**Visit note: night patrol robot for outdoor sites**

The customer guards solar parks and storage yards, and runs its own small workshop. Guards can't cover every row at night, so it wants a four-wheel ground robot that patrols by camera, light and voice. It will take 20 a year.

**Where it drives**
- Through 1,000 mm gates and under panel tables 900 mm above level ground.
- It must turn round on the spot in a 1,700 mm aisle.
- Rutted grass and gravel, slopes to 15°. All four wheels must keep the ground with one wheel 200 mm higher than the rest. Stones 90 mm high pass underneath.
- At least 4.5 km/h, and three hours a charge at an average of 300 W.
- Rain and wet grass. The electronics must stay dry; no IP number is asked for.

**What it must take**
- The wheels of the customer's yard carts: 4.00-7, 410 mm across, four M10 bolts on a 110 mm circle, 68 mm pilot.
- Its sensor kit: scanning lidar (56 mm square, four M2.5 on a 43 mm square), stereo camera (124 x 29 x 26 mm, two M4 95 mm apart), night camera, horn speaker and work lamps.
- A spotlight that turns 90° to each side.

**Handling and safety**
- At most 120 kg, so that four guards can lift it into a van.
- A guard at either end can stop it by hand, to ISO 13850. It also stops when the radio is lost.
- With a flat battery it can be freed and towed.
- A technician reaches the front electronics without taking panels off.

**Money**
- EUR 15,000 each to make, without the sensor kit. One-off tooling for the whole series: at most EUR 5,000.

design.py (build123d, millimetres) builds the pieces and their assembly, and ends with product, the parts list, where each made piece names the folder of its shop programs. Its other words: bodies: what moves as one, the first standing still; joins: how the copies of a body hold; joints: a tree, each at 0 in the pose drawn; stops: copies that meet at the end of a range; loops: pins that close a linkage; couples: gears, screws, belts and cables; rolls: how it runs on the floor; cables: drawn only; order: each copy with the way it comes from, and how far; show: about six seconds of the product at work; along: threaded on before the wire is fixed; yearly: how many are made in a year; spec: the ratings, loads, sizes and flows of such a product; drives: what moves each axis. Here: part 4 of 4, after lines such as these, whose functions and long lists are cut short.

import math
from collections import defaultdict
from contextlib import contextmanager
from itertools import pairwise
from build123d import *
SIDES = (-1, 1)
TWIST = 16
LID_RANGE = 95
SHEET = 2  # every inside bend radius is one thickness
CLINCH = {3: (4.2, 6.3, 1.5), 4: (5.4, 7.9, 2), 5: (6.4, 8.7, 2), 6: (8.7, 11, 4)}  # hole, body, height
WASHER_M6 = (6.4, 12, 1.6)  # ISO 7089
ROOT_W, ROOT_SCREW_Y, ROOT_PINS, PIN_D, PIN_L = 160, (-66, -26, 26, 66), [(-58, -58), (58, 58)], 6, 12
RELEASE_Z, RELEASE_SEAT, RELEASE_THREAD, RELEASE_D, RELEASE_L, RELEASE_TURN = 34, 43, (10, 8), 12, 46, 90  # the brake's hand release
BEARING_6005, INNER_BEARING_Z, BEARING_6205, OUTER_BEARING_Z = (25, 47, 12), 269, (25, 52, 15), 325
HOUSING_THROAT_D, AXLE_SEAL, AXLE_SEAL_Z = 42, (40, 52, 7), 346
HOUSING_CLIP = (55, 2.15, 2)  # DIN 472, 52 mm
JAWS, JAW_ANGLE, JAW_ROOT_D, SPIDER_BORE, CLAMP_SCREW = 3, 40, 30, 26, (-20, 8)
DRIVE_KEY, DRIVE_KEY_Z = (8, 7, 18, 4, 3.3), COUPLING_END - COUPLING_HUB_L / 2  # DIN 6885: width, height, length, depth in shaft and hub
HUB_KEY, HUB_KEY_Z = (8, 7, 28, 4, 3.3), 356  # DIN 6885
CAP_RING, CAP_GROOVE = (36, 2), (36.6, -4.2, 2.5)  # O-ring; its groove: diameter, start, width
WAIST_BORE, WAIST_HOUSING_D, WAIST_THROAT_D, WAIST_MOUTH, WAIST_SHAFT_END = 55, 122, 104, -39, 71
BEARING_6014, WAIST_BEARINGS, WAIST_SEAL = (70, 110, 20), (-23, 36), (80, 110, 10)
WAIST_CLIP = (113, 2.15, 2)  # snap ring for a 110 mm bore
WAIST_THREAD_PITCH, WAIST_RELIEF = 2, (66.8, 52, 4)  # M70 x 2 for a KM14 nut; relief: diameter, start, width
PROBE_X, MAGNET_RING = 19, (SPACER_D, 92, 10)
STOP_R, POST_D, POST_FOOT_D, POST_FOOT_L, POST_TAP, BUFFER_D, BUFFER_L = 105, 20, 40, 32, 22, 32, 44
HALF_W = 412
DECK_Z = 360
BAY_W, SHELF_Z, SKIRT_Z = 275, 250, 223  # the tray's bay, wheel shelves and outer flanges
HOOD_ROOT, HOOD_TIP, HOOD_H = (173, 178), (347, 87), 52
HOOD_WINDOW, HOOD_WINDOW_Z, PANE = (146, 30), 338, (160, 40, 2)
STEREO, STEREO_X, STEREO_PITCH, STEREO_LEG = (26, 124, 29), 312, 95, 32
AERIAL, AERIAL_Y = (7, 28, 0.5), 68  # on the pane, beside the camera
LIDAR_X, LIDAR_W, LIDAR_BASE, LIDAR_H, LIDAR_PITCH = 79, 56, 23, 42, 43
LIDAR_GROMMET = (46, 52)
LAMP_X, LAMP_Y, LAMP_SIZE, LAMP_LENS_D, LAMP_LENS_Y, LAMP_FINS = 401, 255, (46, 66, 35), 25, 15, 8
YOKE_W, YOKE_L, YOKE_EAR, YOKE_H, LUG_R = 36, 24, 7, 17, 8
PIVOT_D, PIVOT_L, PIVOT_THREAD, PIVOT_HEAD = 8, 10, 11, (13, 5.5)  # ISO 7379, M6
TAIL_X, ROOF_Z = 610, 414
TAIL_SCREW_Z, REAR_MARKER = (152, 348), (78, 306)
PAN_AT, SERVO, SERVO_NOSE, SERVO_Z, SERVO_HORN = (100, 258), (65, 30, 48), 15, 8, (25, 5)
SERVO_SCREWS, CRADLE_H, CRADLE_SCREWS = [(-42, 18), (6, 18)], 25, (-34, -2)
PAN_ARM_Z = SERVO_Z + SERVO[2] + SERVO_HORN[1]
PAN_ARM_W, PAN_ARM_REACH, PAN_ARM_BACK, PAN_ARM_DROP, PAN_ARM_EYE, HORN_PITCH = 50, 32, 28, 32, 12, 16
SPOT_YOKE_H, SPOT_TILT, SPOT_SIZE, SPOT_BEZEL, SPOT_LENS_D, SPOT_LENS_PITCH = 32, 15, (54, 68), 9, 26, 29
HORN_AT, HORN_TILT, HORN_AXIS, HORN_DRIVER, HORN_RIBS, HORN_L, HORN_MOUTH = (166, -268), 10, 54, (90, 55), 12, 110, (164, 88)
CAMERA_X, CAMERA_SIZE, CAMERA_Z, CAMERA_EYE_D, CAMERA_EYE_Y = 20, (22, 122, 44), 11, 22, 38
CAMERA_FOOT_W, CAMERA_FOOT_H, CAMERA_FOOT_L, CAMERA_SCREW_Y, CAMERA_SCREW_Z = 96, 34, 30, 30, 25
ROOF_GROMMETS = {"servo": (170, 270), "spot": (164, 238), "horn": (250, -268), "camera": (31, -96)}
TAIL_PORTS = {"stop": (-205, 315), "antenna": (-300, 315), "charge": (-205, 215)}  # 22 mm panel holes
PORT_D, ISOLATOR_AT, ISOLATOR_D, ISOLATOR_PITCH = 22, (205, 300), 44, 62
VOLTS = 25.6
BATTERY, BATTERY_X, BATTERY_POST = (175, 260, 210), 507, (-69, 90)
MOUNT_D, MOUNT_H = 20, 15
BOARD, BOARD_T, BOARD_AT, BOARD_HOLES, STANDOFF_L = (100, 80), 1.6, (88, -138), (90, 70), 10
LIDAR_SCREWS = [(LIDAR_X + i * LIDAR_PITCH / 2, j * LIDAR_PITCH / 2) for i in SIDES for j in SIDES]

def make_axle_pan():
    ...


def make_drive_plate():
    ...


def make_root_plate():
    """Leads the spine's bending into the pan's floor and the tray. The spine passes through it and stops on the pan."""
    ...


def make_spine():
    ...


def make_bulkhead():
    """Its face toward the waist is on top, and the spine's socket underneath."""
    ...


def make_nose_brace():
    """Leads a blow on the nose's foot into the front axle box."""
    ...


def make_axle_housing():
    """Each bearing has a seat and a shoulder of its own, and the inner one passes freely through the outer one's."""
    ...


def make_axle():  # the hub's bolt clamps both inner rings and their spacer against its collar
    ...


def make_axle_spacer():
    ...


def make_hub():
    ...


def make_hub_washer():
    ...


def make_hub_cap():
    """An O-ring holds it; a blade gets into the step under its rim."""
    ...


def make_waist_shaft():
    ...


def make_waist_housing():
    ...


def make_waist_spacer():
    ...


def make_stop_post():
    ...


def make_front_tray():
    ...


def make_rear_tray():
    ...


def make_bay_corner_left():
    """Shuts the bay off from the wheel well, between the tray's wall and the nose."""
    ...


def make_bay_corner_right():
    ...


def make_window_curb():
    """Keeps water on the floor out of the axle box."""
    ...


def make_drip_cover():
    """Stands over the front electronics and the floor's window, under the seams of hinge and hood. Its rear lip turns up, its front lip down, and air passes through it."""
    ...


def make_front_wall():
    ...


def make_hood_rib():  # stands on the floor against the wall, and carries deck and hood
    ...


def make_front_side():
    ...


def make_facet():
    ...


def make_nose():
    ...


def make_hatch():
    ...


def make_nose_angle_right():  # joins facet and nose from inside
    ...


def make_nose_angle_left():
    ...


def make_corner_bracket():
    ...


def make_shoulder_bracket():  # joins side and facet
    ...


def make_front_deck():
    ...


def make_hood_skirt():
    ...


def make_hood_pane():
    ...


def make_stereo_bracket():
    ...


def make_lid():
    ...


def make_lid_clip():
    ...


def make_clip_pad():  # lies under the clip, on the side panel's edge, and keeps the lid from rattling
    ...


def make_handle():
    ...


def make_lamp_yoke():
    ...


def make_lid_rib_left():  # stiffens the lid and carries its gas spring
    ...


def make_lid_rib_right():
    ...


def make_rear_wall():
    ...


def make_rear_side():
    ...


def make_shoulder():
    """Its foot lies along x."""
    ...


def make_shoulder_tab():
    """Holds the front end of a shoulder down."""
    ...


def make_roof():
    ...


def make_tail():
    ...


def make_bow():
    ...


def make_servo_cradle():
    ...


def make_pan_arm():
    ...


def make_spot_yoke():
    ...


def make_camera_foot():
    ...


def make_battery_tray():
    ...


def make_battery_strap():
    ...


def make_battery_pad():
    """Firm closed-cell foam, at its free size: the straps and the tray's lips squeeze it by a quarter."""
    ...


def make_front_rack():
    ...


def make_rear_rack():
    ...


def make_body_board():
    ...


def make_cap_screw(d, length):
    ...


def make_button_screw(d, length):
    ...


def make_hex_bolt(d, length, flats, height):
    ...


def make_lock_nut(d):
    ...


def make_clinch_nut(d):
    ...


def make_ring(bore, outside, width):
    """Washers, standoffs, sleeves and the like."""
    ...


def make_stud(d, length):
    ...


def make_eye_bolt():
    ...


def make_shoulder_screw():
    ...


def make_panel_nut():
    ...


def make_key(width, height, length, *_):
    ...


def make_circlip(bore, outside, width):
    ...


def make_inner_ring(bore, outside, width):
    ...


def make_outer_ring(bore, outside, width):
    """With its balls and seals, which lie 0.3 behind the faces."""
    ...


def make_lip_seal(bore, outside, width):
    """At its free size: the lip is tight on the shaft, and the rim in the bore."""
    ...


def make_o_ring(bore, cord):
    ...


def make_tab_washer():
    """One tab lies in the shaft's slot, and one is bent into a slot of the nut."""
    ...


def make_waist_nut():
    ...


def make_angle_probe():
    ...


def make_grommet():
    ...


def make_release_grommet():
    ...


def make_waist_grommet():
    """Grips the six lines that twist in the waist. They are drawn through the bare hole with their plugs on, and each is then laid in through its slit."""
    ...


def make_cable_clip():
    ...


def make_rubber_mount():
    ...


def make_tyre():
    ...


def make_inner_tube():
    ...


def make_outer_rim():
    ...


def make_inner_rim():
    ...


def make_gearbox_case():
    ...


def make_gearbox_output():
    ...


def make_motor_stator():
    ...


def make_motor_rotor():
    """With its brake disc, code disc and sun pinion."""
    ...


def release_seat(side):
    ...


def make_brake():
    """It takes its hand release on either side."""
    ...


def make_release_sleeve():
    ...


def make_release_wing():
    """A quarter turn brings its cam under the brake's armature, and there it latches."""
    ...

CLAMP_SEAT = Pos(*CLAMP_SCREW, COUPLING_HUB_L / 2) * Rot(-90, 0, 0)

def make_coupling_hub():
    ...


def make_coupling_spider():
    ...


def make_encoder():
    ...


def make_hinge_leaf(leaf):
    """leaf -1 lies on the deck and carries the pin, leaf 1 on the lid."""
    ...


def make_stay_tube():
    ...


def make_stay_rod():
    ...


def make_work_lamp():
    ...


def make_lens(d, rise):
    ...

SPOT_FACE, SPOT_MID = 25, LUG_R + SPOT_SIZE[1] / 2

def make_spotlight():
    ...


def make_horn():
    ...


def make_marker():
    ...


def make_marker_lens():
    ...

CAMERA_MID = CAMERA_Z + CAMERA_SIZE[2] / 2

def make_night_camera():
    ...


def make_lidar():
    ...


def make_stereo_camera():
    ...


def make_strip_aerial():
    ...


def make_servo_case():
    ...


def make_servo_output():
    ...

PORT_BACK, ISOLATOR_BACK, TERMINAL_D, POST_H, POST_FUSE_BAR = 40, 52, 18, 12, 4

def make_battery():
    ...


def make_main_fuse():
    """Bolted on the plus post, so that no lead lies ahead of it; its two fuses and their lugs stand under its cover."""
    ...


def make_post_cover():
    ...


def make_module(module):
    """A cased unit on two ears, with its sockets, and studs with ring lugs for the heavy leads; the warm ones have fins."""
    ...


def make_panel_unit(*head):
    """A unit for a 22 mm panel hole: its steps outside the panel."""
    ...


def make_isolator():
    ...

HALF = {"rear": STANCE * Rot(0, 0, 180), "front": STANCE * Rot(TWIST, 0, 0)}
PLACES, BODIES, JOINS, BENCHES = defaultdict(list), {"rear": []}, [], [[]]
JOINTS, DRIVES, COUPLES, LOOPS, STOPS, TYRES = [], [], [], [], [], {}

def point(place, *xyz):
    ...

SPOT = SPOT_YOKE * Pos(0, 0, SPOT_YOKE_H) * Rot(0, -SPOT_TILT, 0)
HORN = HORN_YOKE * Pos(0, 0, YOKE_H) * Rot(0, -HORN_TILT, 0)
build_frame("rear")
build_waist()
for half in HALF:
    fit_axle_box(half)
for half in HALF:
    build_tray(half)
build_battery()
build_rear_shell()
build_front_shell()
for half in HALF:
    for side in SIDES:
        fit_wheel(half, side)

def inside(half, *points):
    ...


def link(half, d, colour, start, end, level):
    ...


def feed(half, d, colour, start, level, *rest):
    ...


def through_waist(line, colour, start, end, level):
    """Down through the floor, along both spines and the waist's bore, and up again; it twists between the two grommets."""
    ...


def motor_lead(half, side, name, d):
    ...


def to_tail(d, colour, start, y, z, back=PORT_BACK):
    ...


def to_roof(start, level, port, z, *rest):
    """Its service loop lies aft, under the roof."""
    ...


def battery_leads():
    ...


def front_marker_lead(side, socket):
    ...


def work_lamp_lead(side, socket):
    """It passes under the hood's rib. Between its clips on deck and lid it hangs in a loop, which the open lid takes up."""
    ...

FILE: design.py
def harness():
    lidar_z, servo_z, camera_z, lidar_back = DECK_Z + 15, ROOF_Z + SERVO_Z + 10, ROOF_Z + CAMERA_MID, LIDAR_X - LIDAR_W / 2
    horn_back, spot_back = point(HORN, -HORN_DRIVER[1], 0, HORN_AXIS), point(SPOT, SPOT_FACE - SPOT_SIZE[0], 0, SPOT_MID - 8)
    aerial_x = HOOD_TIP[0] - 1 - SHEET - PANE[2] - AERIAL[2]
    return [
        *battery_leads(),
        to_tail(9, "red", ("Contactor", "in"), ISOLATOR_AT[0] + 12, ISOLATOR_AT[1], ISOLATOR_BACK),
        link("rear", 9, "red", ("Contactor", "tap"), ("Fuse block", "plus"), 218),
        link("rear", 9, "red", ("Contactor", "out"), ("Branch fuses", "in"), 270),
        link("rear", 8, "red", ("Branch fuses", "rear"), ("Motor driver", "plus"), 232),
        link("rear", 8, "black", ("Minus bar", "rear"), ("Motor driver", "minus"), 196),
        link("rear", 6, "black", ("Minus bar", "logic"), ("Fuse block", "minus"), 178),
        through_waist("plus", "red", ("Branch fuses", "front"), ("Motor driver", "plus"), 232),
        through_waist("minus", "black", ("Minus bar", "front"), ("Motor driver", "minus"), 202),
        through_waist("logic", "red", ("Fuse block", "front"), ("Converter", "in"), 238),
        through_waist("net", "blue", ("Router", "net"), ("Computer", "net"), 204),
        through_waist("bus", "grey", ("board", "bus out"), ("board", "bus in"), 240),
        through_waist("safe", "yellow", ("Safety relay", "front"), ("Motor driver", "safe"), 240),
        *[motor_lead(half, side, name, d) for half in HALF for side in SIDES for name, d in (("phases", 8), ("brake", 4), ("feedback", 5))],
        *[link(half, 5, "orange", ("Motor driver", "resistor"), ("Braking resistor", "in"), 176) for half in HALF],
        *[link(half, 4, "grey", ("board", "radio"), ("Receiver", "data"), 234) for half in HALF],
        link("rear", 4, "red", ("Fuse block", "safety"), ("Safety relay", "supply"), 280),
        link("rear", 4, "yellow", ("board", "run"), ("Safety relay", "run"), 258),
        to_tail(5, "yellow", ("Safety relay", "stop"), *TAIL_PORTS["stop"]),
        link("rear", 3, "yellow", ("Contactor", "mirror"), ("Safety relay", "mirror"), 186),
        link("rear", 6, "yellow", ("Safety relay", "rear"), ("Motor driver", "safe"), 186),
        link("rear", 4, "yellow", ("Safety relay", "contactor"), ("Precharger", "enable"), 170),
        link("rear", 4, "yellow", ("Precharger", "coil"), ("Contactor", "coil"), 188),
        link("rear", 4, "red", ("Contactor", "precharge in"), ("Precharger", "in"), 198),
        link("rear", 4, "red", ("Precharger", "out"), ("Contactor", "precharge out"), 198),
        link("rear", 5, "red", ("Fuse block", "board"), ("board", "supply"), 175),
        link("rear", 4, "red", ("Fuse block", "router"), ("Router", "supply"), 172),
        link("rear", 4, "red", ("Fuse block", "amplifier"), ("Amplifier", "supply"), 220),
        link("rear", 4, "red", ("Fuse block", "servo"), ("Servo converter", "supply"), 246),
        link("rear", 4, "grey", ("board", "bus in"), ("Motor driver", "bus"), 193),
        link("rear", 4, "grey", ("board", "host"), ("Router", "board"), 168),
        link("rear", 3, "grey", ("board", "signal"), ("Servo converter", "signal"), 202),
        link("rear", 4, "blue", ("Router", "amplifier"), ("Amplifier", "net"), 196),
        to_tail(4, "black", ("Router", "antenna"), TAIL_PORTS["antenna"][0] + 4, TAIL_PORTS["antenna"][1] + 4),
        to_tail(3, "black", ("Receiver", "aerial"), TAIL_PORTS["antenna"][0] - 4, TAIL_PORTS["antenna"][1] - 4),
        *[feed("rear", 4, "black", ("board", socket), REAR_MARKER[1], *inside("rear", (REAR_MARKER[0], side * BAY_W, REAR_MARKER[1]), (REAR_MARKER[0], side * HALF_W, REAR_MARKER[1])))
          for side, socket in zip(SIDES, ("marker 1", "marker 2"))],
        to_roof(("Servo converter", "servo"), 330, "servo", servo_z, *inside("rear", (PAN_AT[0] + SERVO[0] - SERVO_NOSE, ROOF_GROMMETS["servo"][1], servo_z))),
        to_roof(("Router", "camera"), 330, "camera", camera_z + 22, *inside("rear", (CAMERA_X + 11, -CAMERA_SIZE[1] / 2, camera_z))),
        to_roof(("Amplifier", "horn"), 340, "horn", ROOF_Z + 52, ("rear", horn_back)),
        to_roof(("board", "lamp 1"), 350, "spot", ROOF_Z + 60, ("spotlight", point(SPOT, -75, -22, 10)), ("spotlight", point(SPOT, -75, 0, SPOT_MID - 8)), ("spotlight", spot_back)),  # its bow is the slack for the pan
        link("front", 5, "red", ("Converter", "through"), ("board", "supply"), 190),
        link("front", 5, "red", ("Converter", "out"), ("Computer", "supply"), 196),
        link("front", 4, "grey", ("board", "bus out"), ("Motor driver", "bus"), 183),
        link("front", 4, "grey", ("board", "host"), ("Computer", "board"), 196),
        link("front", 4, "grey", ("Computer", "inertial"), ("Inertial unit", "data"), 188),
        feed("front", 4, "grey", ("board", "signal"), 215, *inside("front", (PROBE_X, -120, 215), (PROBE_X, 0, 215), (PROBE_X, 0, WAIST_HOUSING_D / 2 + 12))),
        feed("front", 5, "blue", ("Computer", "camera"), HOOD_WINDOW_Z, *inside("front", (STEREO_X - 70, 0, HOOD_WINDOW_Z), (STEREO_X, 0, HOOD_WINDOW_Z))),
        feed("front", 3, "black", ("Receiver", "aerial"), HOOD_WINDOW_Z, *inside("front", (STEREO_X - 70, AERIAL_Y, HOOD_WINDOW_Z), (aerial_x, AERIAL_Y, HOOD_WINDOW_Z))),
        feed("front", 4, "black", ("Computer", "lidar"), 250, *inside("front", (LIDAR_GROMMET[0] - 20, 0, 250), (*LIDAR_GROMMET, 250), (*LIDAR_GROMMET, lidar_z), (lidar_back - 28, 0, lidar_z), (lidar_back, 0, lidar_z))),
        *[front_marker_lead(side, socket) for side, socket in zip(SIDES, ("marker 1", "marker 2"))],
        *[work_lamp_lead(side, socket) for side, socket in zip(SIDES, ("lamp 1", "lamp 2"))],
    ]


def placed(piece, shape):
    return [place * shape for place in PLACES[piece]]


if __name__ == "__main__":
    assembly = Compound(children=[
        *placed("Axle pan", make_axle_pan()),  # Axle pan
        *placed("Drive plate", make_drive_plate()),  # Drive plate
        *placed("Root plate", make_root_plate()),  # Root plate
        *placed("Spring pin", make_circlip(PIN_D - 2.4, PIN_D, PIN_L)),  # Spring pin
        *placed("Spine", make_spine()),  # Spine
        *placed("Bulkhead", make_bulkhead()),  # Bulkhead
        *placed("Nose brace", make_nose_brace()),  # Nose brace
        *placed("Waist grommet", make_waist_grommet()),  # Waist grommet
        *placed("Stop post", make_stop_post()),  # Stop post
        *placed("Cap screw M10x25", make_cap_screw(10, 25)),  # Cap screw M10x25
        *placed("Axle", make_axle()),  # Axle
        *placed("Inboard bearing inner ring", make_inner_ring(*BEARING_6005)),  # Inboard bearing inner ring
        *placed("Inboard bearing outer ring", make_outer_ring(*BEARING_6005)),  # Inboard bearing outer ring
        *placed("Axle spacer", make_axle_spacer()),  # Axle spacer
        *placed("Wheel bearing inner ring", make_inner_ring(*BEARING_6205)),  # Wheel bearing inner ring
        *placed("Wheel bearing outer ring", make_outer_ring(*BEARING_6205)),  # Wheel bearing outer ring
        *placed("Drive key", make_key(*DRIVE_KEY)),  # Drive key
        *placed("Hub key", make_key(*HUB_KEY)),  # Hub key
        *placed("Coupling hub", make_coupling_hub()),  # Coupling hub
        *placed("Coupling spider", make_coupling_spider()),  # Coupling spider
        *placed("Axle housing", make_axle_housing()),  # Axle housing
        *placed("Housing circlip", make_circlip(47, HOUSING_CLIP[0], HOUSING_CLIP[2])),  # Housing circlip
        *placed("Axle seal", make_lip_seal(*AXLE_SEAL)),  # Axle seal
        *placed("Hub", make_hub()),  # Hub
        *placed("Hub washer", make_hub_washer()),  # Hub washer
        *placed("Hub bolt", make_hex_bolt(8, 20, 13, 5.3)),  # Hub bolt
        *placed("Cap screw M8x20", make_cap_screw(8, 20)),  # Cap screw M8x20
        *placed("Hub cap", make_hub_cap()),  # Hub cap
        *placed("Cap ring", make_o_ring(*CAP_RING)),  # Cap ring
        *placed("Gearbox case", make_gearbox_case()),  # Gearbox case
        *placed("Gearbox output", make_gearbox_output()),  # Gearbox output
        *placed("Motor stator", make_motor_stator()),  # Motor stator
        *placed("Motor rotor", make_motor_rotor()),  # Motor rotor
        *placed("Brake", make_brake()),  # Brake
        *placed("Encoder", make_encoder()),  # Encoder
        *placed("Release grommet", make_release_grommet()),  # Release grommet
        *placed("Release sleeve", make_release_sleeve()),  # Release sleeve
        *placed("Release wing", make_release_wing()),  # Release wing
        *placed("Cap screw M6x20", make_cap_screw(6, 20)),  # Cap screw M6x20
        *placed("Cap screw M6x16", make_cap_screw(6, 16)),  # Cap screw M6x16
        *placed("Waist housing", make_waist_housing()),  # Waist housing
        *placed("Waist bearing inner ring", make_inner_ring(*BEARING_6014)),  # Waist bearing inner ring
        *placed("Waist bearing outer ring", make_outer_ring(*BEARING_6014)),  # Waist bearing outer ring
        *placed("Waist spacer", make_waist_spacer()),  # Waist spacer
        *placed("Magnet ring", make_ring(*MAGNET_RING)),  # Magnet ring
        *placed("Waist circlip", make_circlip(104, WAIST_CLIP[0], WAIST_CLIP[2])),  # Waist circlip
        *placed("Waist seal", make_lip_seal(*WAIST_SEAL)),  # Waist seal
        *placed("Waist shaft", make_waist_shaft()),  # Waist shaft
        *placed("Waist tab washer", make_tab_washer()),  # Waist tab washer
        *placed("Waist locknut", make_waist_nut()),  # Waist locknut
        *placed("Angle probe", make_angle_probe()),  # Angle probe
        *placed("Cap screw M8x16", make_cap_screw(8, 16)),  # Cap screw M8x16
        *placed("Stop buffer", make_ring(POST_D + 0.1, BUFFER_D, BUFFER_L)),  # Stop buffer
        *placed("Rear tray", make_rear_tray()),  # Rear tray
        *placed("Rear wall", make_rear_wall()),  # Rear wall
        *placed("Shoulder tab", make_shoulder_tab()),  # Shoulder tab
        *placed("Window curb", make_window_curb()),  # Window curb
        *placed("Clinch nut M5", make_clinch_nut(5)),  # Clinch nut M5
        *placed("Cap screw M4x10", make_cap_screw(4, 10)),  # Cap screw M4x10
        *placed("Rubber mount", make_rubber_mount()),  # Rubber mount
        *placed("Rear rack", make_rear_rack()),  # Rear rack
        *placed("Standoff", make_ring(3, CLINCH[3][0], STANDOFF_L)),  # Standoff
        *placed("Clinch nut M4", make_clinch_nut(4)),  # Clinch nut M4
        *placed("Body board", make_body_board()),  # Body board
        *placed("Button screw M3x6", make_button_screw(3, 6)),  # Button screw M3x6
        *placed("Motor driver", make_module("Motor driver")),  # Motor driver
        *placed("Router", make_module("Router")),  # Router
        *placed("Amplifier", make_module("Amplifier")),  # Amplifier
        *placed("Servo converter", make_module("Servo converter")),  # Servo converter
        *placed("Contactor", make_module("Contactor")),  # Contactor
        *placed("Safety relay", make_module("Safety relay")),  # Safety relay
        *placed("Precharger", make_module("Precharger")),  # Precharger
        *placed("Branch fuses", make_module("Branch fuses")),  # Branch fuses
        *placed("Minus bar", make_module("Minus bar")),  # Minus bar
        *placed("Braking resistor", make_module("Braking resistor")),  # Braking resistor
        *placed("Receiver", make_module("Receiver")),  # Receiver
        *placed("Fuse block", make_module("Fuse block")),  # Fuse block
        *placed("Button screw M4x8", make_button_screw(4, 8)),  # Button screw M4x8
        *placed("Cap screw M5x8", make_cap_screw(5, 8)),  # Cap screw M5x8
        *placed("Front tray", make_front_tray()),  # Front tray
        *placed("Front wall", make_front_wall()),  # Front wall
        *placed("Hood rib", make_hood_rib()),  # Hood rib
        *placed("Bay corner left", make_bay_corner_left()),  # Bay corner left
        *placed("Bay corner right", make_bay_corner_right()),  # Bay corner right
        *placed("Drip cover", make_drip_cover()),  # Drip cover
        *placed("Clinch nut M6", make_clinch_nut(6)),  # Clinch nut M6
        *placed("Grommet", make_grommet()),  # Grommet
        *placed("Front rack", make_front_rack()),  # Front rack
        *placed("Computer", make_module("Computer")),  # Computer
        *placed("Converter", make_module("Converter")),  # Converter
        *placed("Inertial unit", make_module("Inertial unit")),  # Inertial unit
        *placed("Battery tray", make_battery_tray()),  # Battery tray
        *placed("Battery", make_battery()),  # Battery
        *placed("Battery strap", make_battery_strap()),  # Battery strap
        *placed("Battery pad", make_battery_pad()),  # Battery pad
        *placed("Main fuse", make_main_fuse()),  # Main fuse
        *placed("Post cover", make_post_cover()),  # Post cover
        *placed("Cap screw M5x10", make_cap_screw(5, 10)),  # Cap screw M5x10
        *placed("Bow", make_bow()),  # Bow
        *placed("Shoulder", make_shoulder()),  # Shoulder
        *placed("Button screw M5x10", make_button_screw(5, 10)),  # Button screw M5x10
        *placed("Rear side", make_rear_side()),  # Rear side
        *placed("Marker light", make_marker()),  # Marker light
        *placed("Marker lens", make_marker_lens()),  # Marker lens
        *placed("Button screw M4x12", make_button_screw(4, 12)),  # Button screw M4x12
        *placed("Corner bracket", make_corner_bracket()),  # Corner bracket
        *placed("Tail", make_tail()),  # Tail
        *placed("Stop button", make_panel_unit((60, 0, 30), (56, 30, 4), (20, 4, 16), (40, 18, 30))),  # Stop button
        *placed("Antenna", make_panel_unit((70, 0, 6), (62, 18, 18))),  # Antenna
        *placed("Charge socket", make_panel_unit((32, 0, 3), (27, 3, 15))),  # Charge socket
        *placed("Panel nut", make_panel_nut()),  # Panel nut
        *placed("Isolator", make_isolator()),  # Isolator
        *placed("Roof", make_roof()),  # Roof
        *placed("Lamp yoke", make_lamp_yoke()),  # Lamp yoke
        *placed("Button screw M5x8", make_button_screw(5, 8)),  # Button screw M5x8
        *placed("Horn", make_horn()),  # Horn
        *placed("Camera foot", make_camera_foot()),  # Camera foot
        *placed("Night camera", make_night_camera()),  # Night camera
        *placed("Infrared lens", make_lens(CAMERA_EYE_D, 3)),  # Infrared lens
        *placed("Button screw M3x8", make_button_screw(3, 8)),  # Button screw M3x8
        *placed("Servo cradle", make_servo_cradle()),  # Servo cradle
        *placed("Servo case", make_servo_case()),  # Servo case
        *placed("Servo output", make_servo_output()),  # Servo output
        *placed("Pan arm", make_pan_arm()),  # Pan arm
        *placed("Spot yoke", make_spot_yoke()),  # Spot yoke
        *placed("Spotlight", make_spotlight()),  # Spotlight
        *placed("Spot lens", make_lens(SPOT_LENS_D, 3)),  # Spot lens
        *placed("Front side", make_front_side()),  # Front side
        *placed("Shoulder bracket", make_shoulder_bracket()),  # Shoulder bracket
        *placed("Facet", make_facet()),  # Facet
        *placed("Nose angle right", make_nose_angle_right()),  # Nose angle right
        *placed("Nose angle left", make_nose_angle_left()),  # Nose angle left
        *placed("Front deck", make_front_deck()),  # Front deck
        *placed("Hood skirt", make_hood_skirt()),  # Hood skirt
        *placed("Stereo bracket", make_stereo_bracket()),  # Stereo bracket
        *placed("Flush stud", make_stud(5, 12)),  # Flush stud
        *placed("Cable clip", make_cable_clip()),  # Cable clip
        *placed("Hood pane", make_hood_pane()),  # Hood pane
        *placed("Strip aerial", make_strip_aerial()),  # Strip aerial
        *placed("Stereo camera", make_stereo_camera()),  # Stereo camera
        *placed("Lidar", make_lidar()),  # Lidar
        *placed("Cap screw M2.5x6", make_cap_screw(2.5, 6)),  # Cap screw M2.5x6
        *placed("Lock nut M5", make_lock_nut(5)),  # Lock nut M5
        *placed("Lid", make_lid()),  # Lid
        *placed("Lid clip", make_lid_clip()),  # Lid clip
        *placed("Clip pad", make_clip_pad()),  # Clip pad
        *placed("Handle", make_handle()),  # Handle
        *placed("Work lamp", make_work_lamp()),  # Work lamp
        *placed("Lamp lens", make_lens(LAMP_LENS_D, 5)),  # Lamp lens
        *placed("Hinge deck leaf", make_hinge_leaf(-1)),  # Hinge deck leaf
        *placed("Hinge lid leaf", make_hinge_leaf(1)),  # Hinge lid leaf
        *placed("Lid rib right", make_lid_rib_right()),  # Lid rib right
        *placed("Gas spring tube", make_stay_tube()),  # Gas spring tube
        *placed("Gas spring rod", make_stay_rod()),  # Gas spring rod
        *placed("Shoulder screw", make_shoulder_screw()),  # Shoulder screw
        *placed("Washer M6", make_ring(*WASHER_M6)),  # Washer M6
        *placed("Lock nut M6", make_lock_nut(6)),  # Lock nut M6
        *placed("Lid rib left", make_lid_rib_left()),  # Lid rib left
        *placed("Nose", make_nose()),  # Nose
        *placed("Eye bolt", make_eye_bolt()),  # Eye bolt
        *placed("Hatch", make_hatch()),  # Hatch
        *placed("Tyre", make_tyre()),  # Tyre
        *placed("Inner tube", make_inner_tube()),  # Inner tube
        *placed("Inner rim", make_inner_rim()),  # Inner rim
        *placed("Outer rim", make_outer_rim()),  # Outer rim
        *placed("Rim bolt", make_hex_bolt(8, 16, 13, 5.3)),  # Rim bolt
        *placed("Lock nut M8", make_lock_nut(8)),  # Lock nut M8
        *placed("Washer M10", make_ring(10.5, 20, 2)),  # Washer M10
        *placed("Wheel bolt", make_hex_bolt(10, 16, 16, 6.4)),  # Wheel bolt
    ])

SHEET_ALLOY, BAR_ALLOY, SHAFT_STEEL, PLATE_STEEL = "aluminium 5052-H32", "aluminium 6061-T6", "steel C45", "mild steel S235"
DARK, LIGHT, BLACK = "#50545a paint", "#b6bbc0 paint", "#17181a paint"
GEARMOTOR = "planetary gearbox 64:1 with brushless motor 24 V 380 W 4500 rpm, spring-applied brake 1.2 N m and encoder"
COUPLING = "jaw coupling 56 x 58 with clamp hubs, 25 keyed bores, 60 N m rated and 120 peak"
RELEASE = "latching quarter-turn hand release for the brake"
GAS_SPRING = "gas spring 15/6, 80 N, 120 stroke, damped at full length"
WHEEL = "wheel 4.00-7: lug tyre, inner tube and split steel rim"
STANDARD = {"Cap screw": "ISO4762", "Button screw": "ISO7380", "Lock nut": "ISO7040", "Clinch nut": "CLINCH"}


def made(material, finish, *pieces):
    return {piece: {"folder": piece.lower().replace(" ", "_"), "material": material, "finish": finish} for piece in pieces}


def bought(name, finish, material, grams, **more):
    return {"bought": name, "finish": finish, "material": material, "grams": grams, **more}


def thread(male, d, pitch, start, end):
    return {"male": male, "d": d, "pitch": pitch, "from": start, "to": end}


LUG_THREAD = [thread(False, 4, 0.7, [0, side * YOKE_W / 2, 0], [0, side * 4, 0]) for side in SIDES]
PORT_THREAD = [thread(True, PORT_D, 1.5, [0, 0, 0], [0, 0, -12])]

product = {
    "name": "Articulated four-wheel patrol robot",
    "yearly": 20,
    "pieces": {
        **made(SHEET_ALLOY, DARK, "Front wall", "Front side", "Facet", "Nose", "Hatch", "Front deck", "Lid"),
        **made(SHEET_ALLOY, LIGHT, "Rear wall", "Rear side", "Shoulder", "Shoulder tab", "Roof", "Tail"),
        **made(SHEET_ALLOY, BLACK, "Axle pan", "Nose brace", "Front tray", "Rear tray", "Hood skirt", "Stereo bracket", "Lid clip", "Lamp yoke", "Spot yoke", "Pan arm", "Servo cradle", "Camera foot"),
        **made(SHEET_ALLOY, BLACK, "Hood rib", "Bay corner left", "Bay corner right"),
        **made(SHEET_ALLOY, "aluminium", "Corner bracket", "Shoulder bracket", "Nose angle left", "Nose angle right", "Lid rib left", "Lid rib right", "Bow", "Front rack", "Rear rack", "Battery tray", "Battery strap", "Drip cover"),
        **made(BAR_ALLOY, BLACK, "Drive plate", "Root plate", "Spine", "Bulkhead"),
        **made(BAR_ALLOY, "aluminium", "Waist spacer", "Axle spacer"),
        **made(BAR_ALLOY, "polished aluminium", "Hub cap"),
        **made(BAR_ALLOY, "#3c4048 anodised aluminium", "Axle housing", "Waist housing", "Stop post"),
        **made(SHAFT_STEEL, "zinc steel", "Axle", "Hub"),
        **made(PLATE_STEEL, "zinc steel", "Hub washer"),
        "Waist shaft": {"folder": "waist_shaft", "material": SHAFT_STEEL, "finish": "zinc steel",
                        "threads": [thread(True, BEARING_6014[0], WAIST_THREAD_PITCH, [0, 0, WAIST_SHAFT_END], [0, 0, WAIST_RELIEF[1] + WAIST_RELIEF[2]])]},
        **made("stainless steel 304", "stainless steel", "Handle"),
        **made("acrylic", "clear", "Hood pane"),
        **made("rubber EPDM", "black rubber", "Clip pad", "Window curb"),
        **made("foam", "black rubber", "Battery pad"),
        **made("FR4", "green", "Body board"),
        **{piece: {"bought": piece.replace(kind, code), "finish": "stainless steel"} for piece in PLACES for kind, code in STANDARD.items() if piece.startswith(kind)},
        "Rim bolt": {"bought": "ISO4017 M8x16"},
        "Wheel bolt": {"bought": "ISO4017 M10x16"},
        "Hub bolt": {"bought": "ISO4017 M8x20"},
        "Washer M6": {"bought": "ISO7089 M6"},
        "Cap ring": {"bought": "ORING 36x2"},
        "Washer M10": {"bought": "ISO7089 M10"},
        "Standoff": {"bought": "STANDOFF M3x10"},
        "Flush stud": {"bought": "STUD M5x12", "finish": DARK},
        "Wheel bearing inner ring": {"bought": "BEARING 6205"},
        "Wheel bearing outer ring": {"bought": "BEARING 6205"},
        "Inboard bearing inner ring": {"bought": "BEARING 6005"},
        "Inboard bearing outer ring": {"bought": "BEARING 6005"},
        "Waist bearing inner ring": bought("ball bearing 6014-2RS, 70 x 110 x 20", "steel", "bearing steel 100Cr6", 200),
        "Waist bearing outer ring": bought("ball bearing 6014-2RS, 70 x 110 x 20", "steel", "bearing steel 100Cr6", 400),
        "Spring pin": bought("spring pin ISO 8752 6 x 12", "stainless steel", "stainless spring steel 301", 2),
        "Housing circlip": bought("circlip DIN 472 52 x 2", "blackened steel", "spring steel", 8, flexible=True),
        "Waist circlip": bought("circlip, light series, for a 110 bore, 2 thick", "blackened steel", "spring steel", 24, flexible=True),
        "Drive key": bought("parallel key DIN 6885 A 8 x 7 x 18", "steel", SHAFT_STEEL, 7),
        "Hub key": bought("parallel key DIN 6885 A 8 x 7 x 28", "steel", SHAFT_STEEL, 12),
        "Coupling hub": bought(COUPLING, "aluminium", "aluminium", 120, threads=[thread(False, 6, 1, *[list(point(CLAMP_SEAT, 0, 0, -depth)) for depth in (CLAMP_SCREW[1] + 1, 26)])]),
        "Coupling spider": bought(COUPLING, "#c0281e plastic", "TPU", 14),
        "Axle seal": bought("lip seal DIN 3760 40 x 52 x 7", "black rubber", "rubber NBR", 10),
        "Waist seal": bought("lip seal DIN 3760 80 x 110 x 10", "black rubber", "rubber NBR", 60),
        "Waist locknut": bought("shaft nut KM14, M70 x 2", "zinc steel", SHAFT_STEEL, 230, threads=[thread(False, BEARING_6014[0], WAIST_THREAD_PITCH, [0, 0, 0], [0, 0, 12])]),
        "Waist tab washer": bought("tab washer MB14", "steel", "steel DC01", 30),
        "Magnet ring": bought("magnetic encoder ring 80 x 92 x 10", "black plastic", "ferrite", 60),
        "Angle probe": bought("Hall encoder probe M8, 5 V", "stainless steel", "stainless steel 304", 15, threads=[thread(True, 8, 1.25, [0, 0, 0], [0, 0, -15])]),
        "Stop buffer": bought("rubber buffer sleeve 20 x 32 x 44", "black rubber", "rubber NR", 26),
        "Gearbox case": bought(GEARMOTOR, "aluminium", "aluminium", 1500),
        "Gearbox output": bought(GEARMOTOR, "steel", "steel", 900),
        "Motor stator": bought(GEARMOTOR, BLACK, "steel", 950),
        "Motor rotor": bought(GEARMOTOR, "steel", "steel", 400),
        "Brake": bought(GEARMOTOR, "zinc steel", "steel", 350,
                        threads=[thread(False, RELEASE_THREAD[0], 1, *[list(point(release_seat(side), 0, 0, -depth)) for depth in (0, RELEASE_THREAD[1] + 2)]) for side in SIDES]),
        "Release sleeve": bought(RELEASE, "zinc steel", "steel", 35, threads=[thread(True, RELEASE_THREAD[0], 1, [0, 0, 0], [0, 0, -RELEASE_THREAD[1]])]),
        "Release wing": bought(RELEASE, "#c0281e paint", "steel", 30),
        "Encoder": bought(GEARMOTOR, "black plastic", "ABS", 50),
        "Tyre": bought(WHEEL, "#232325 rubber", "rubber NR", 2500),
        "Inner tube": bought(WHEEL, "black rubber", "rubber", 280),
        "Inner rim": bought(WHEEL, "#0c0c0d paint", "steel DC01", 790),
        "Outer rim": bought(WHEEL, "#0c0c0d paint", "steel DC01", 790),
        "Hinge deck leaf": bought("stainless butt hinge 102 x 64", "stainless steel", "stainless steel 304", 70),
        "Hinge lid leaf": bought("stainless butt hinge 102 x 64", "stainless steel", "stainless steel 304", 55),
        "Gas spring tube": bought(GAS_SPRING, BLACK, "steel", 85),
        "Gas spring rod": bought(GAS_SPRING, "chrome", "steel", 50),
        "Shoulder screw": bought("shoulder screw ISO 7379 8 x 10, M6", "stainless steel", "stainless steel 304", 11, threads=[thread(True, 6, 1, [0, 0, 0], [0, 0, -PIVOT_THREAD])]),
        "Eye bolt": bought("eye bolt M6 x 12", "stainless steel", "stainless steel 304", 20, threads=[thread(True, 6, 1, [0, 0, 0], [0, 0, -12])]),
        "Grommet": bought("slit cable grommet 4 x 16", "black rubber", "rubber EPDM", 2),
        "Release grommet": bought("grommet 12 x 16", "black rubber", "rubber EPDM", 1),
        "Waist grommet": bought("slit grommet for six cables, 60 mm hole", "black rubber", "rubber EPDM", 22),
        "Cable clip": bought("self-adhesive clip for a 4 mm cable", "black plastic", "PA6", 1),
        "Rubber mount": bought("anti-vibration mount 20 x 15, M5 stud and socket", "black rubber", "rubber NR", 14,
                               threads=[thread(True, 5, 0.8, [0, 0, 0], [0, 0, -6]), thread(False, 5, 0.8, [0, 0, MOUNT_H], [0, 0, MOUNT_H - 8])]),
        "Panel nut": bought("panel nut M22 x 1.5", "zinc steel", "brass C360", 10, threads=[thread(False, PORT_D, 1.5, [0, 0, 0], [0, 0, 5])]),
        "Battery": bought("LiFePO4 battery 25.6 V 40 Ah with protection board and thermistor, 100 A and 200 A for 10 s", "#23406e plastic", "ABS", 9000,
                          threads=[thread(False, 8, 1.25, *[[*BATTERY_POST, BATTERY[2] + POST_H - depth] for depth in (0, 15)])]),
        "Main fuse": bought("covered twin terminal fuse 58 V, 100 A and 30 A", "black plastic", "PA6", 130),
        "Post cover": bought("battery terminal cover", "black rubber", "rubber EPDM", 4),
        "Isolator": bought("battery isolator switch 48 V 200 A", "#c0281e plastic", "PA6-GF30", 160),
        "Contactor": bought("contactor 150 A, M8 studs, with mirror contact, and 24 V coil with Zener suppressor", "#d8d6cc plastic", "PA6-GF30", 370),
        "Precharger": bought("precharge module 24 V, 10 ohm, fused, with coil output", "black plastic", "PA6", 50),
        "Safety relay": bought("two-channel safety relay 24 V with feedback loop and delayed contact", "#d9b51c plastic", "PA6", 170),
        "Branch fuses": bought("bolt-down fuse holder 32 V, 2 x 60 A, M8 studs", "black plastic", "PA6", 100),
        "Minus bar": bought("bus bar 150 A, four M8 studs", "black plastic", "PA6", 120),
        "Fuse block": bought("blade fuse block 32 V, 6 ways with returns", "black plastic", "PC", 140),
        "Stop button": bought("latching emergency stop button 22 mm in a guard, two normally closed contacts, 24 V 6 A", "#c0281e plastic", "PA6", 70, threads=PORT_THREAD),
        "Charge socket": bought("capped charge socket 22 mm, 30 V 20 A, 2 poles and inhibit pin", "black plastic", "PA6", 30, threads=PORT_THREAD),
        "Antenna": bought("puck antenna, LTE and 2.4 GHz", "black plastic", "ASA", 90, threads=PORT_THREAD),
        "Strip aerial": bought("self-adhesive strip aerial 2.4 GHz", "black plastic", "PET", 1),
        "Receiver": bought("radio-control receiver 2.4 GHz, 5 V", "black plastic", "ABS", 15),
        "Motor driver": bought("dual brushless motor driver 24 V 2 x 30 A, M8 studs, with safe torque off, braking chopper and separately fed brake outputs", "#2d4f8a paint", "aluminium", 450),
        "Braking resistor": bought("aluminium-clad resistor 2.2 ohm 100 W", "#b99a3c paint", "aluminium", 100),
        "Computer": bought("fanless video computer 12 V 25 W", "#3a3d42 paint", "aluminium", 650),
        "Converter": bought("DC converter 24 V to 12 V, 10 A", "aluminium", "aluminium", 250),
        "Inertial unit": bought("inertial sensor unit 5 V 0.5 W", "#c8641e paint", "aluminium", 40),
        "Router": bought("LTE router 24 V 6 W, with power over Ethernet", "#3a3d42 paint", "aluminium", 230),
        "Amplifier": bought("network audio amplifier 24 V 15 W", BLACK, "aluminium", 90),
        "Servo converter": bought("DC converter 24 V to 7.4 V, 6 A", "#2d4f8a paint", "aluminium", 40),
        "Servo case": bought("servo 7.4 V, 60 kg cm", "#b02a78 paint", "aluminium", 145, threads=[thread(False, 3, 0.5, [x, side * SERVO[1] / 2, z], [x, side * (SERVO[1] / 2 - 6), z]) for x, z in SERVO_SCREWS for side in SIDES]),
        "Servo output": bought("servo 7.4 V, 60 kg cm", "aluminium", "aluminium", 15, threads=[thread(False, 3, 0.5, [0, side * HORN_PITCH / 2, PAN_ARM_Z], [0, side * HORN_PITCH / 2, PAN_ARM_Z - 4.5]) for side in SIDES]),
        "Spotlight": bought("four-lens LED spotlight 24 V 20 W", BLACK, "aluminium", 240, threads=LUG_THREAD),
        "Spot lens": bought("four-lens LED spotlight 24 V 20 W", "#d9b51c plastic", "PC", 3),
        "Work lamp": bought("twin-lens LED work lamp 24 V 15 W", BLACK, "aluminium", 140, threads=LUG_THREAD),
        "Lamp lens": bought("twin-lens LED work lamp 24 V 15 W", "clear", "glass", 6),
        "Marker light": bought("four-lens marker lamp 24 V 4 W", "black plastic", "ABS", 30),
        "Marker lens": bought("four-lens marker lamp 24 V 4 W", "#e4e8ec plastic", "PC", 10),
        "Horn": bought("horn speaker 8 ohm 15 W", "black plastic", "ABS", 520, threads=LUG_THREAD),
        "Night camera": bought("night camera with two infrared lamps, 24 V 4 W", "black plastic", "ABS", 110,
                               threads=[thread(False, 3, 0.5, [-CAMERA_SIZE[0], side * CAMERA_SCREW_Y, CAMERA_SCREW_Z], [8 - CAMERA_SIZE[0], side * CAMERA_SCREW_Y, CAMERA_SCREW_Z]) for side in SIDES]),
        "Infrared lens": bought("night camera with two infrared lamps, 24 V 4 W", "#d5d5cf plastic", "PC", 2),
        "Stereo camera": bought("stereo depth camera 5 V 3 W", BLACK, "aluminium", 115, threads=[thread(False, 4, 0.7, [0, side * STEREO_PITCH / 2, 0], [8, side * STEREO_PITCH / 2, 0]) for side in SIDES]),
        "Lidar": bought("scanning lidar 5 V 2 W", "black plastic", "PC", 110, threads=[thread(False, 2.5, 0.45, [x - LIDAR_X, y, 0], [x - LIDAR_X, y, 6]) for x, y in LIDAR_SCREWS]),
    },
    "bodies": BODIES,
    "joins": JOINS,
    "joints": sorted(JOINTS, key=lambda joint: ["rear", "front", "lid", joint["on"]].index(joint["on"])),
    "stops": STOPS,
    "loops": LOOPS,
    "couples": COUPLES,
    "drives": DRIVES,
    "rolls": {"along": [0, -1, 0], "wheels": [[wheel, tyre] for wheel, tyre in TYRES.items() if wheel != "front left wheel"]},
    # Battery rail, 25.6 V, 72 A rated and 112 A for seconds: battery, 100 A fuse on its post, isolator, contactor (16 mm2), then a 60 A fuse to each driver (10 mm2); returns meet on the minus bar.
    #   Each driver feeds two motors (18 A rated, 28 A peak each) and their brakes, and reads their Hall sensors and encoders, by three leads a motor. Its chopper burns in a resistor what the battery doesn't take back.
    # Charging, 20 A: the socket lies on the battery's side of the isolator, behind the post's 30 A fuse. The charger's plug grounds the inhibit pin, which holds the rear board's run output off.
    # Logic rail, 25.6 V, 15 A, behind the isolator and ahead of the contactor: the fuse block feeds safety relay, both body boards, router, amplifier and both converters.
    #   Rear board: spotlight, marker lamps, run output, servo signal. Front board: work lamps, marker lamps, waist probe. Each reads a receiver; the run output drops when both have lost the radio.
    # Stop circuit: both contacts of the stop button, and the run output, hold the safety relay. It cuts both drivers' safe torque off inputs and the supply of all four brakes at once, and the contactor 0.5 s later.
    #   It resets only while the mirror contact shows the contactor open; the precharger then fills the drivers through 10 ohm before it feeds the coil. A wing on each brake frees its wheel without power.
    # 12 V, 10 A: the converter feeds the computer, whose USB ports give 5 V to lidar, stereo camera and inertial unit. 7.4 V, 6 A: pan servo.
    # Data: RS-485 joins drivers and boards; Ethernet joins router, computer, night camera and amplifier, which drives the horn.
    "cables": harness(),
    "order": BENCHES[0],
    "show": [
        {"move": {"roll": 700, "front left wheel": 196, "pan": 60}, "seconds": 1.6},
        {"move": {"waist": -TWIST, "pan": -60}, "seconds": 0.8},
        {"move": {"waist": -2 * TWIST, "pan": 0}, "seconds": 0.8},
        {"move": {"waist": 0, "roll": 0, "front left wheel": 0}, "seconds": 1.4},
        {"move": {"lid": LID_RANGE}, "seconds": 1.2},
        {"move": {"lid": 0}, "seconds": 0.8},
    ],
    "spec": {"grams": 90000, "volts": VOLTS, "watts": 300, "run_hours": 3, "loads": [{"joint": "waist", "newton_metres": 190}]},  # half the weight on one wheel, against a stop
}
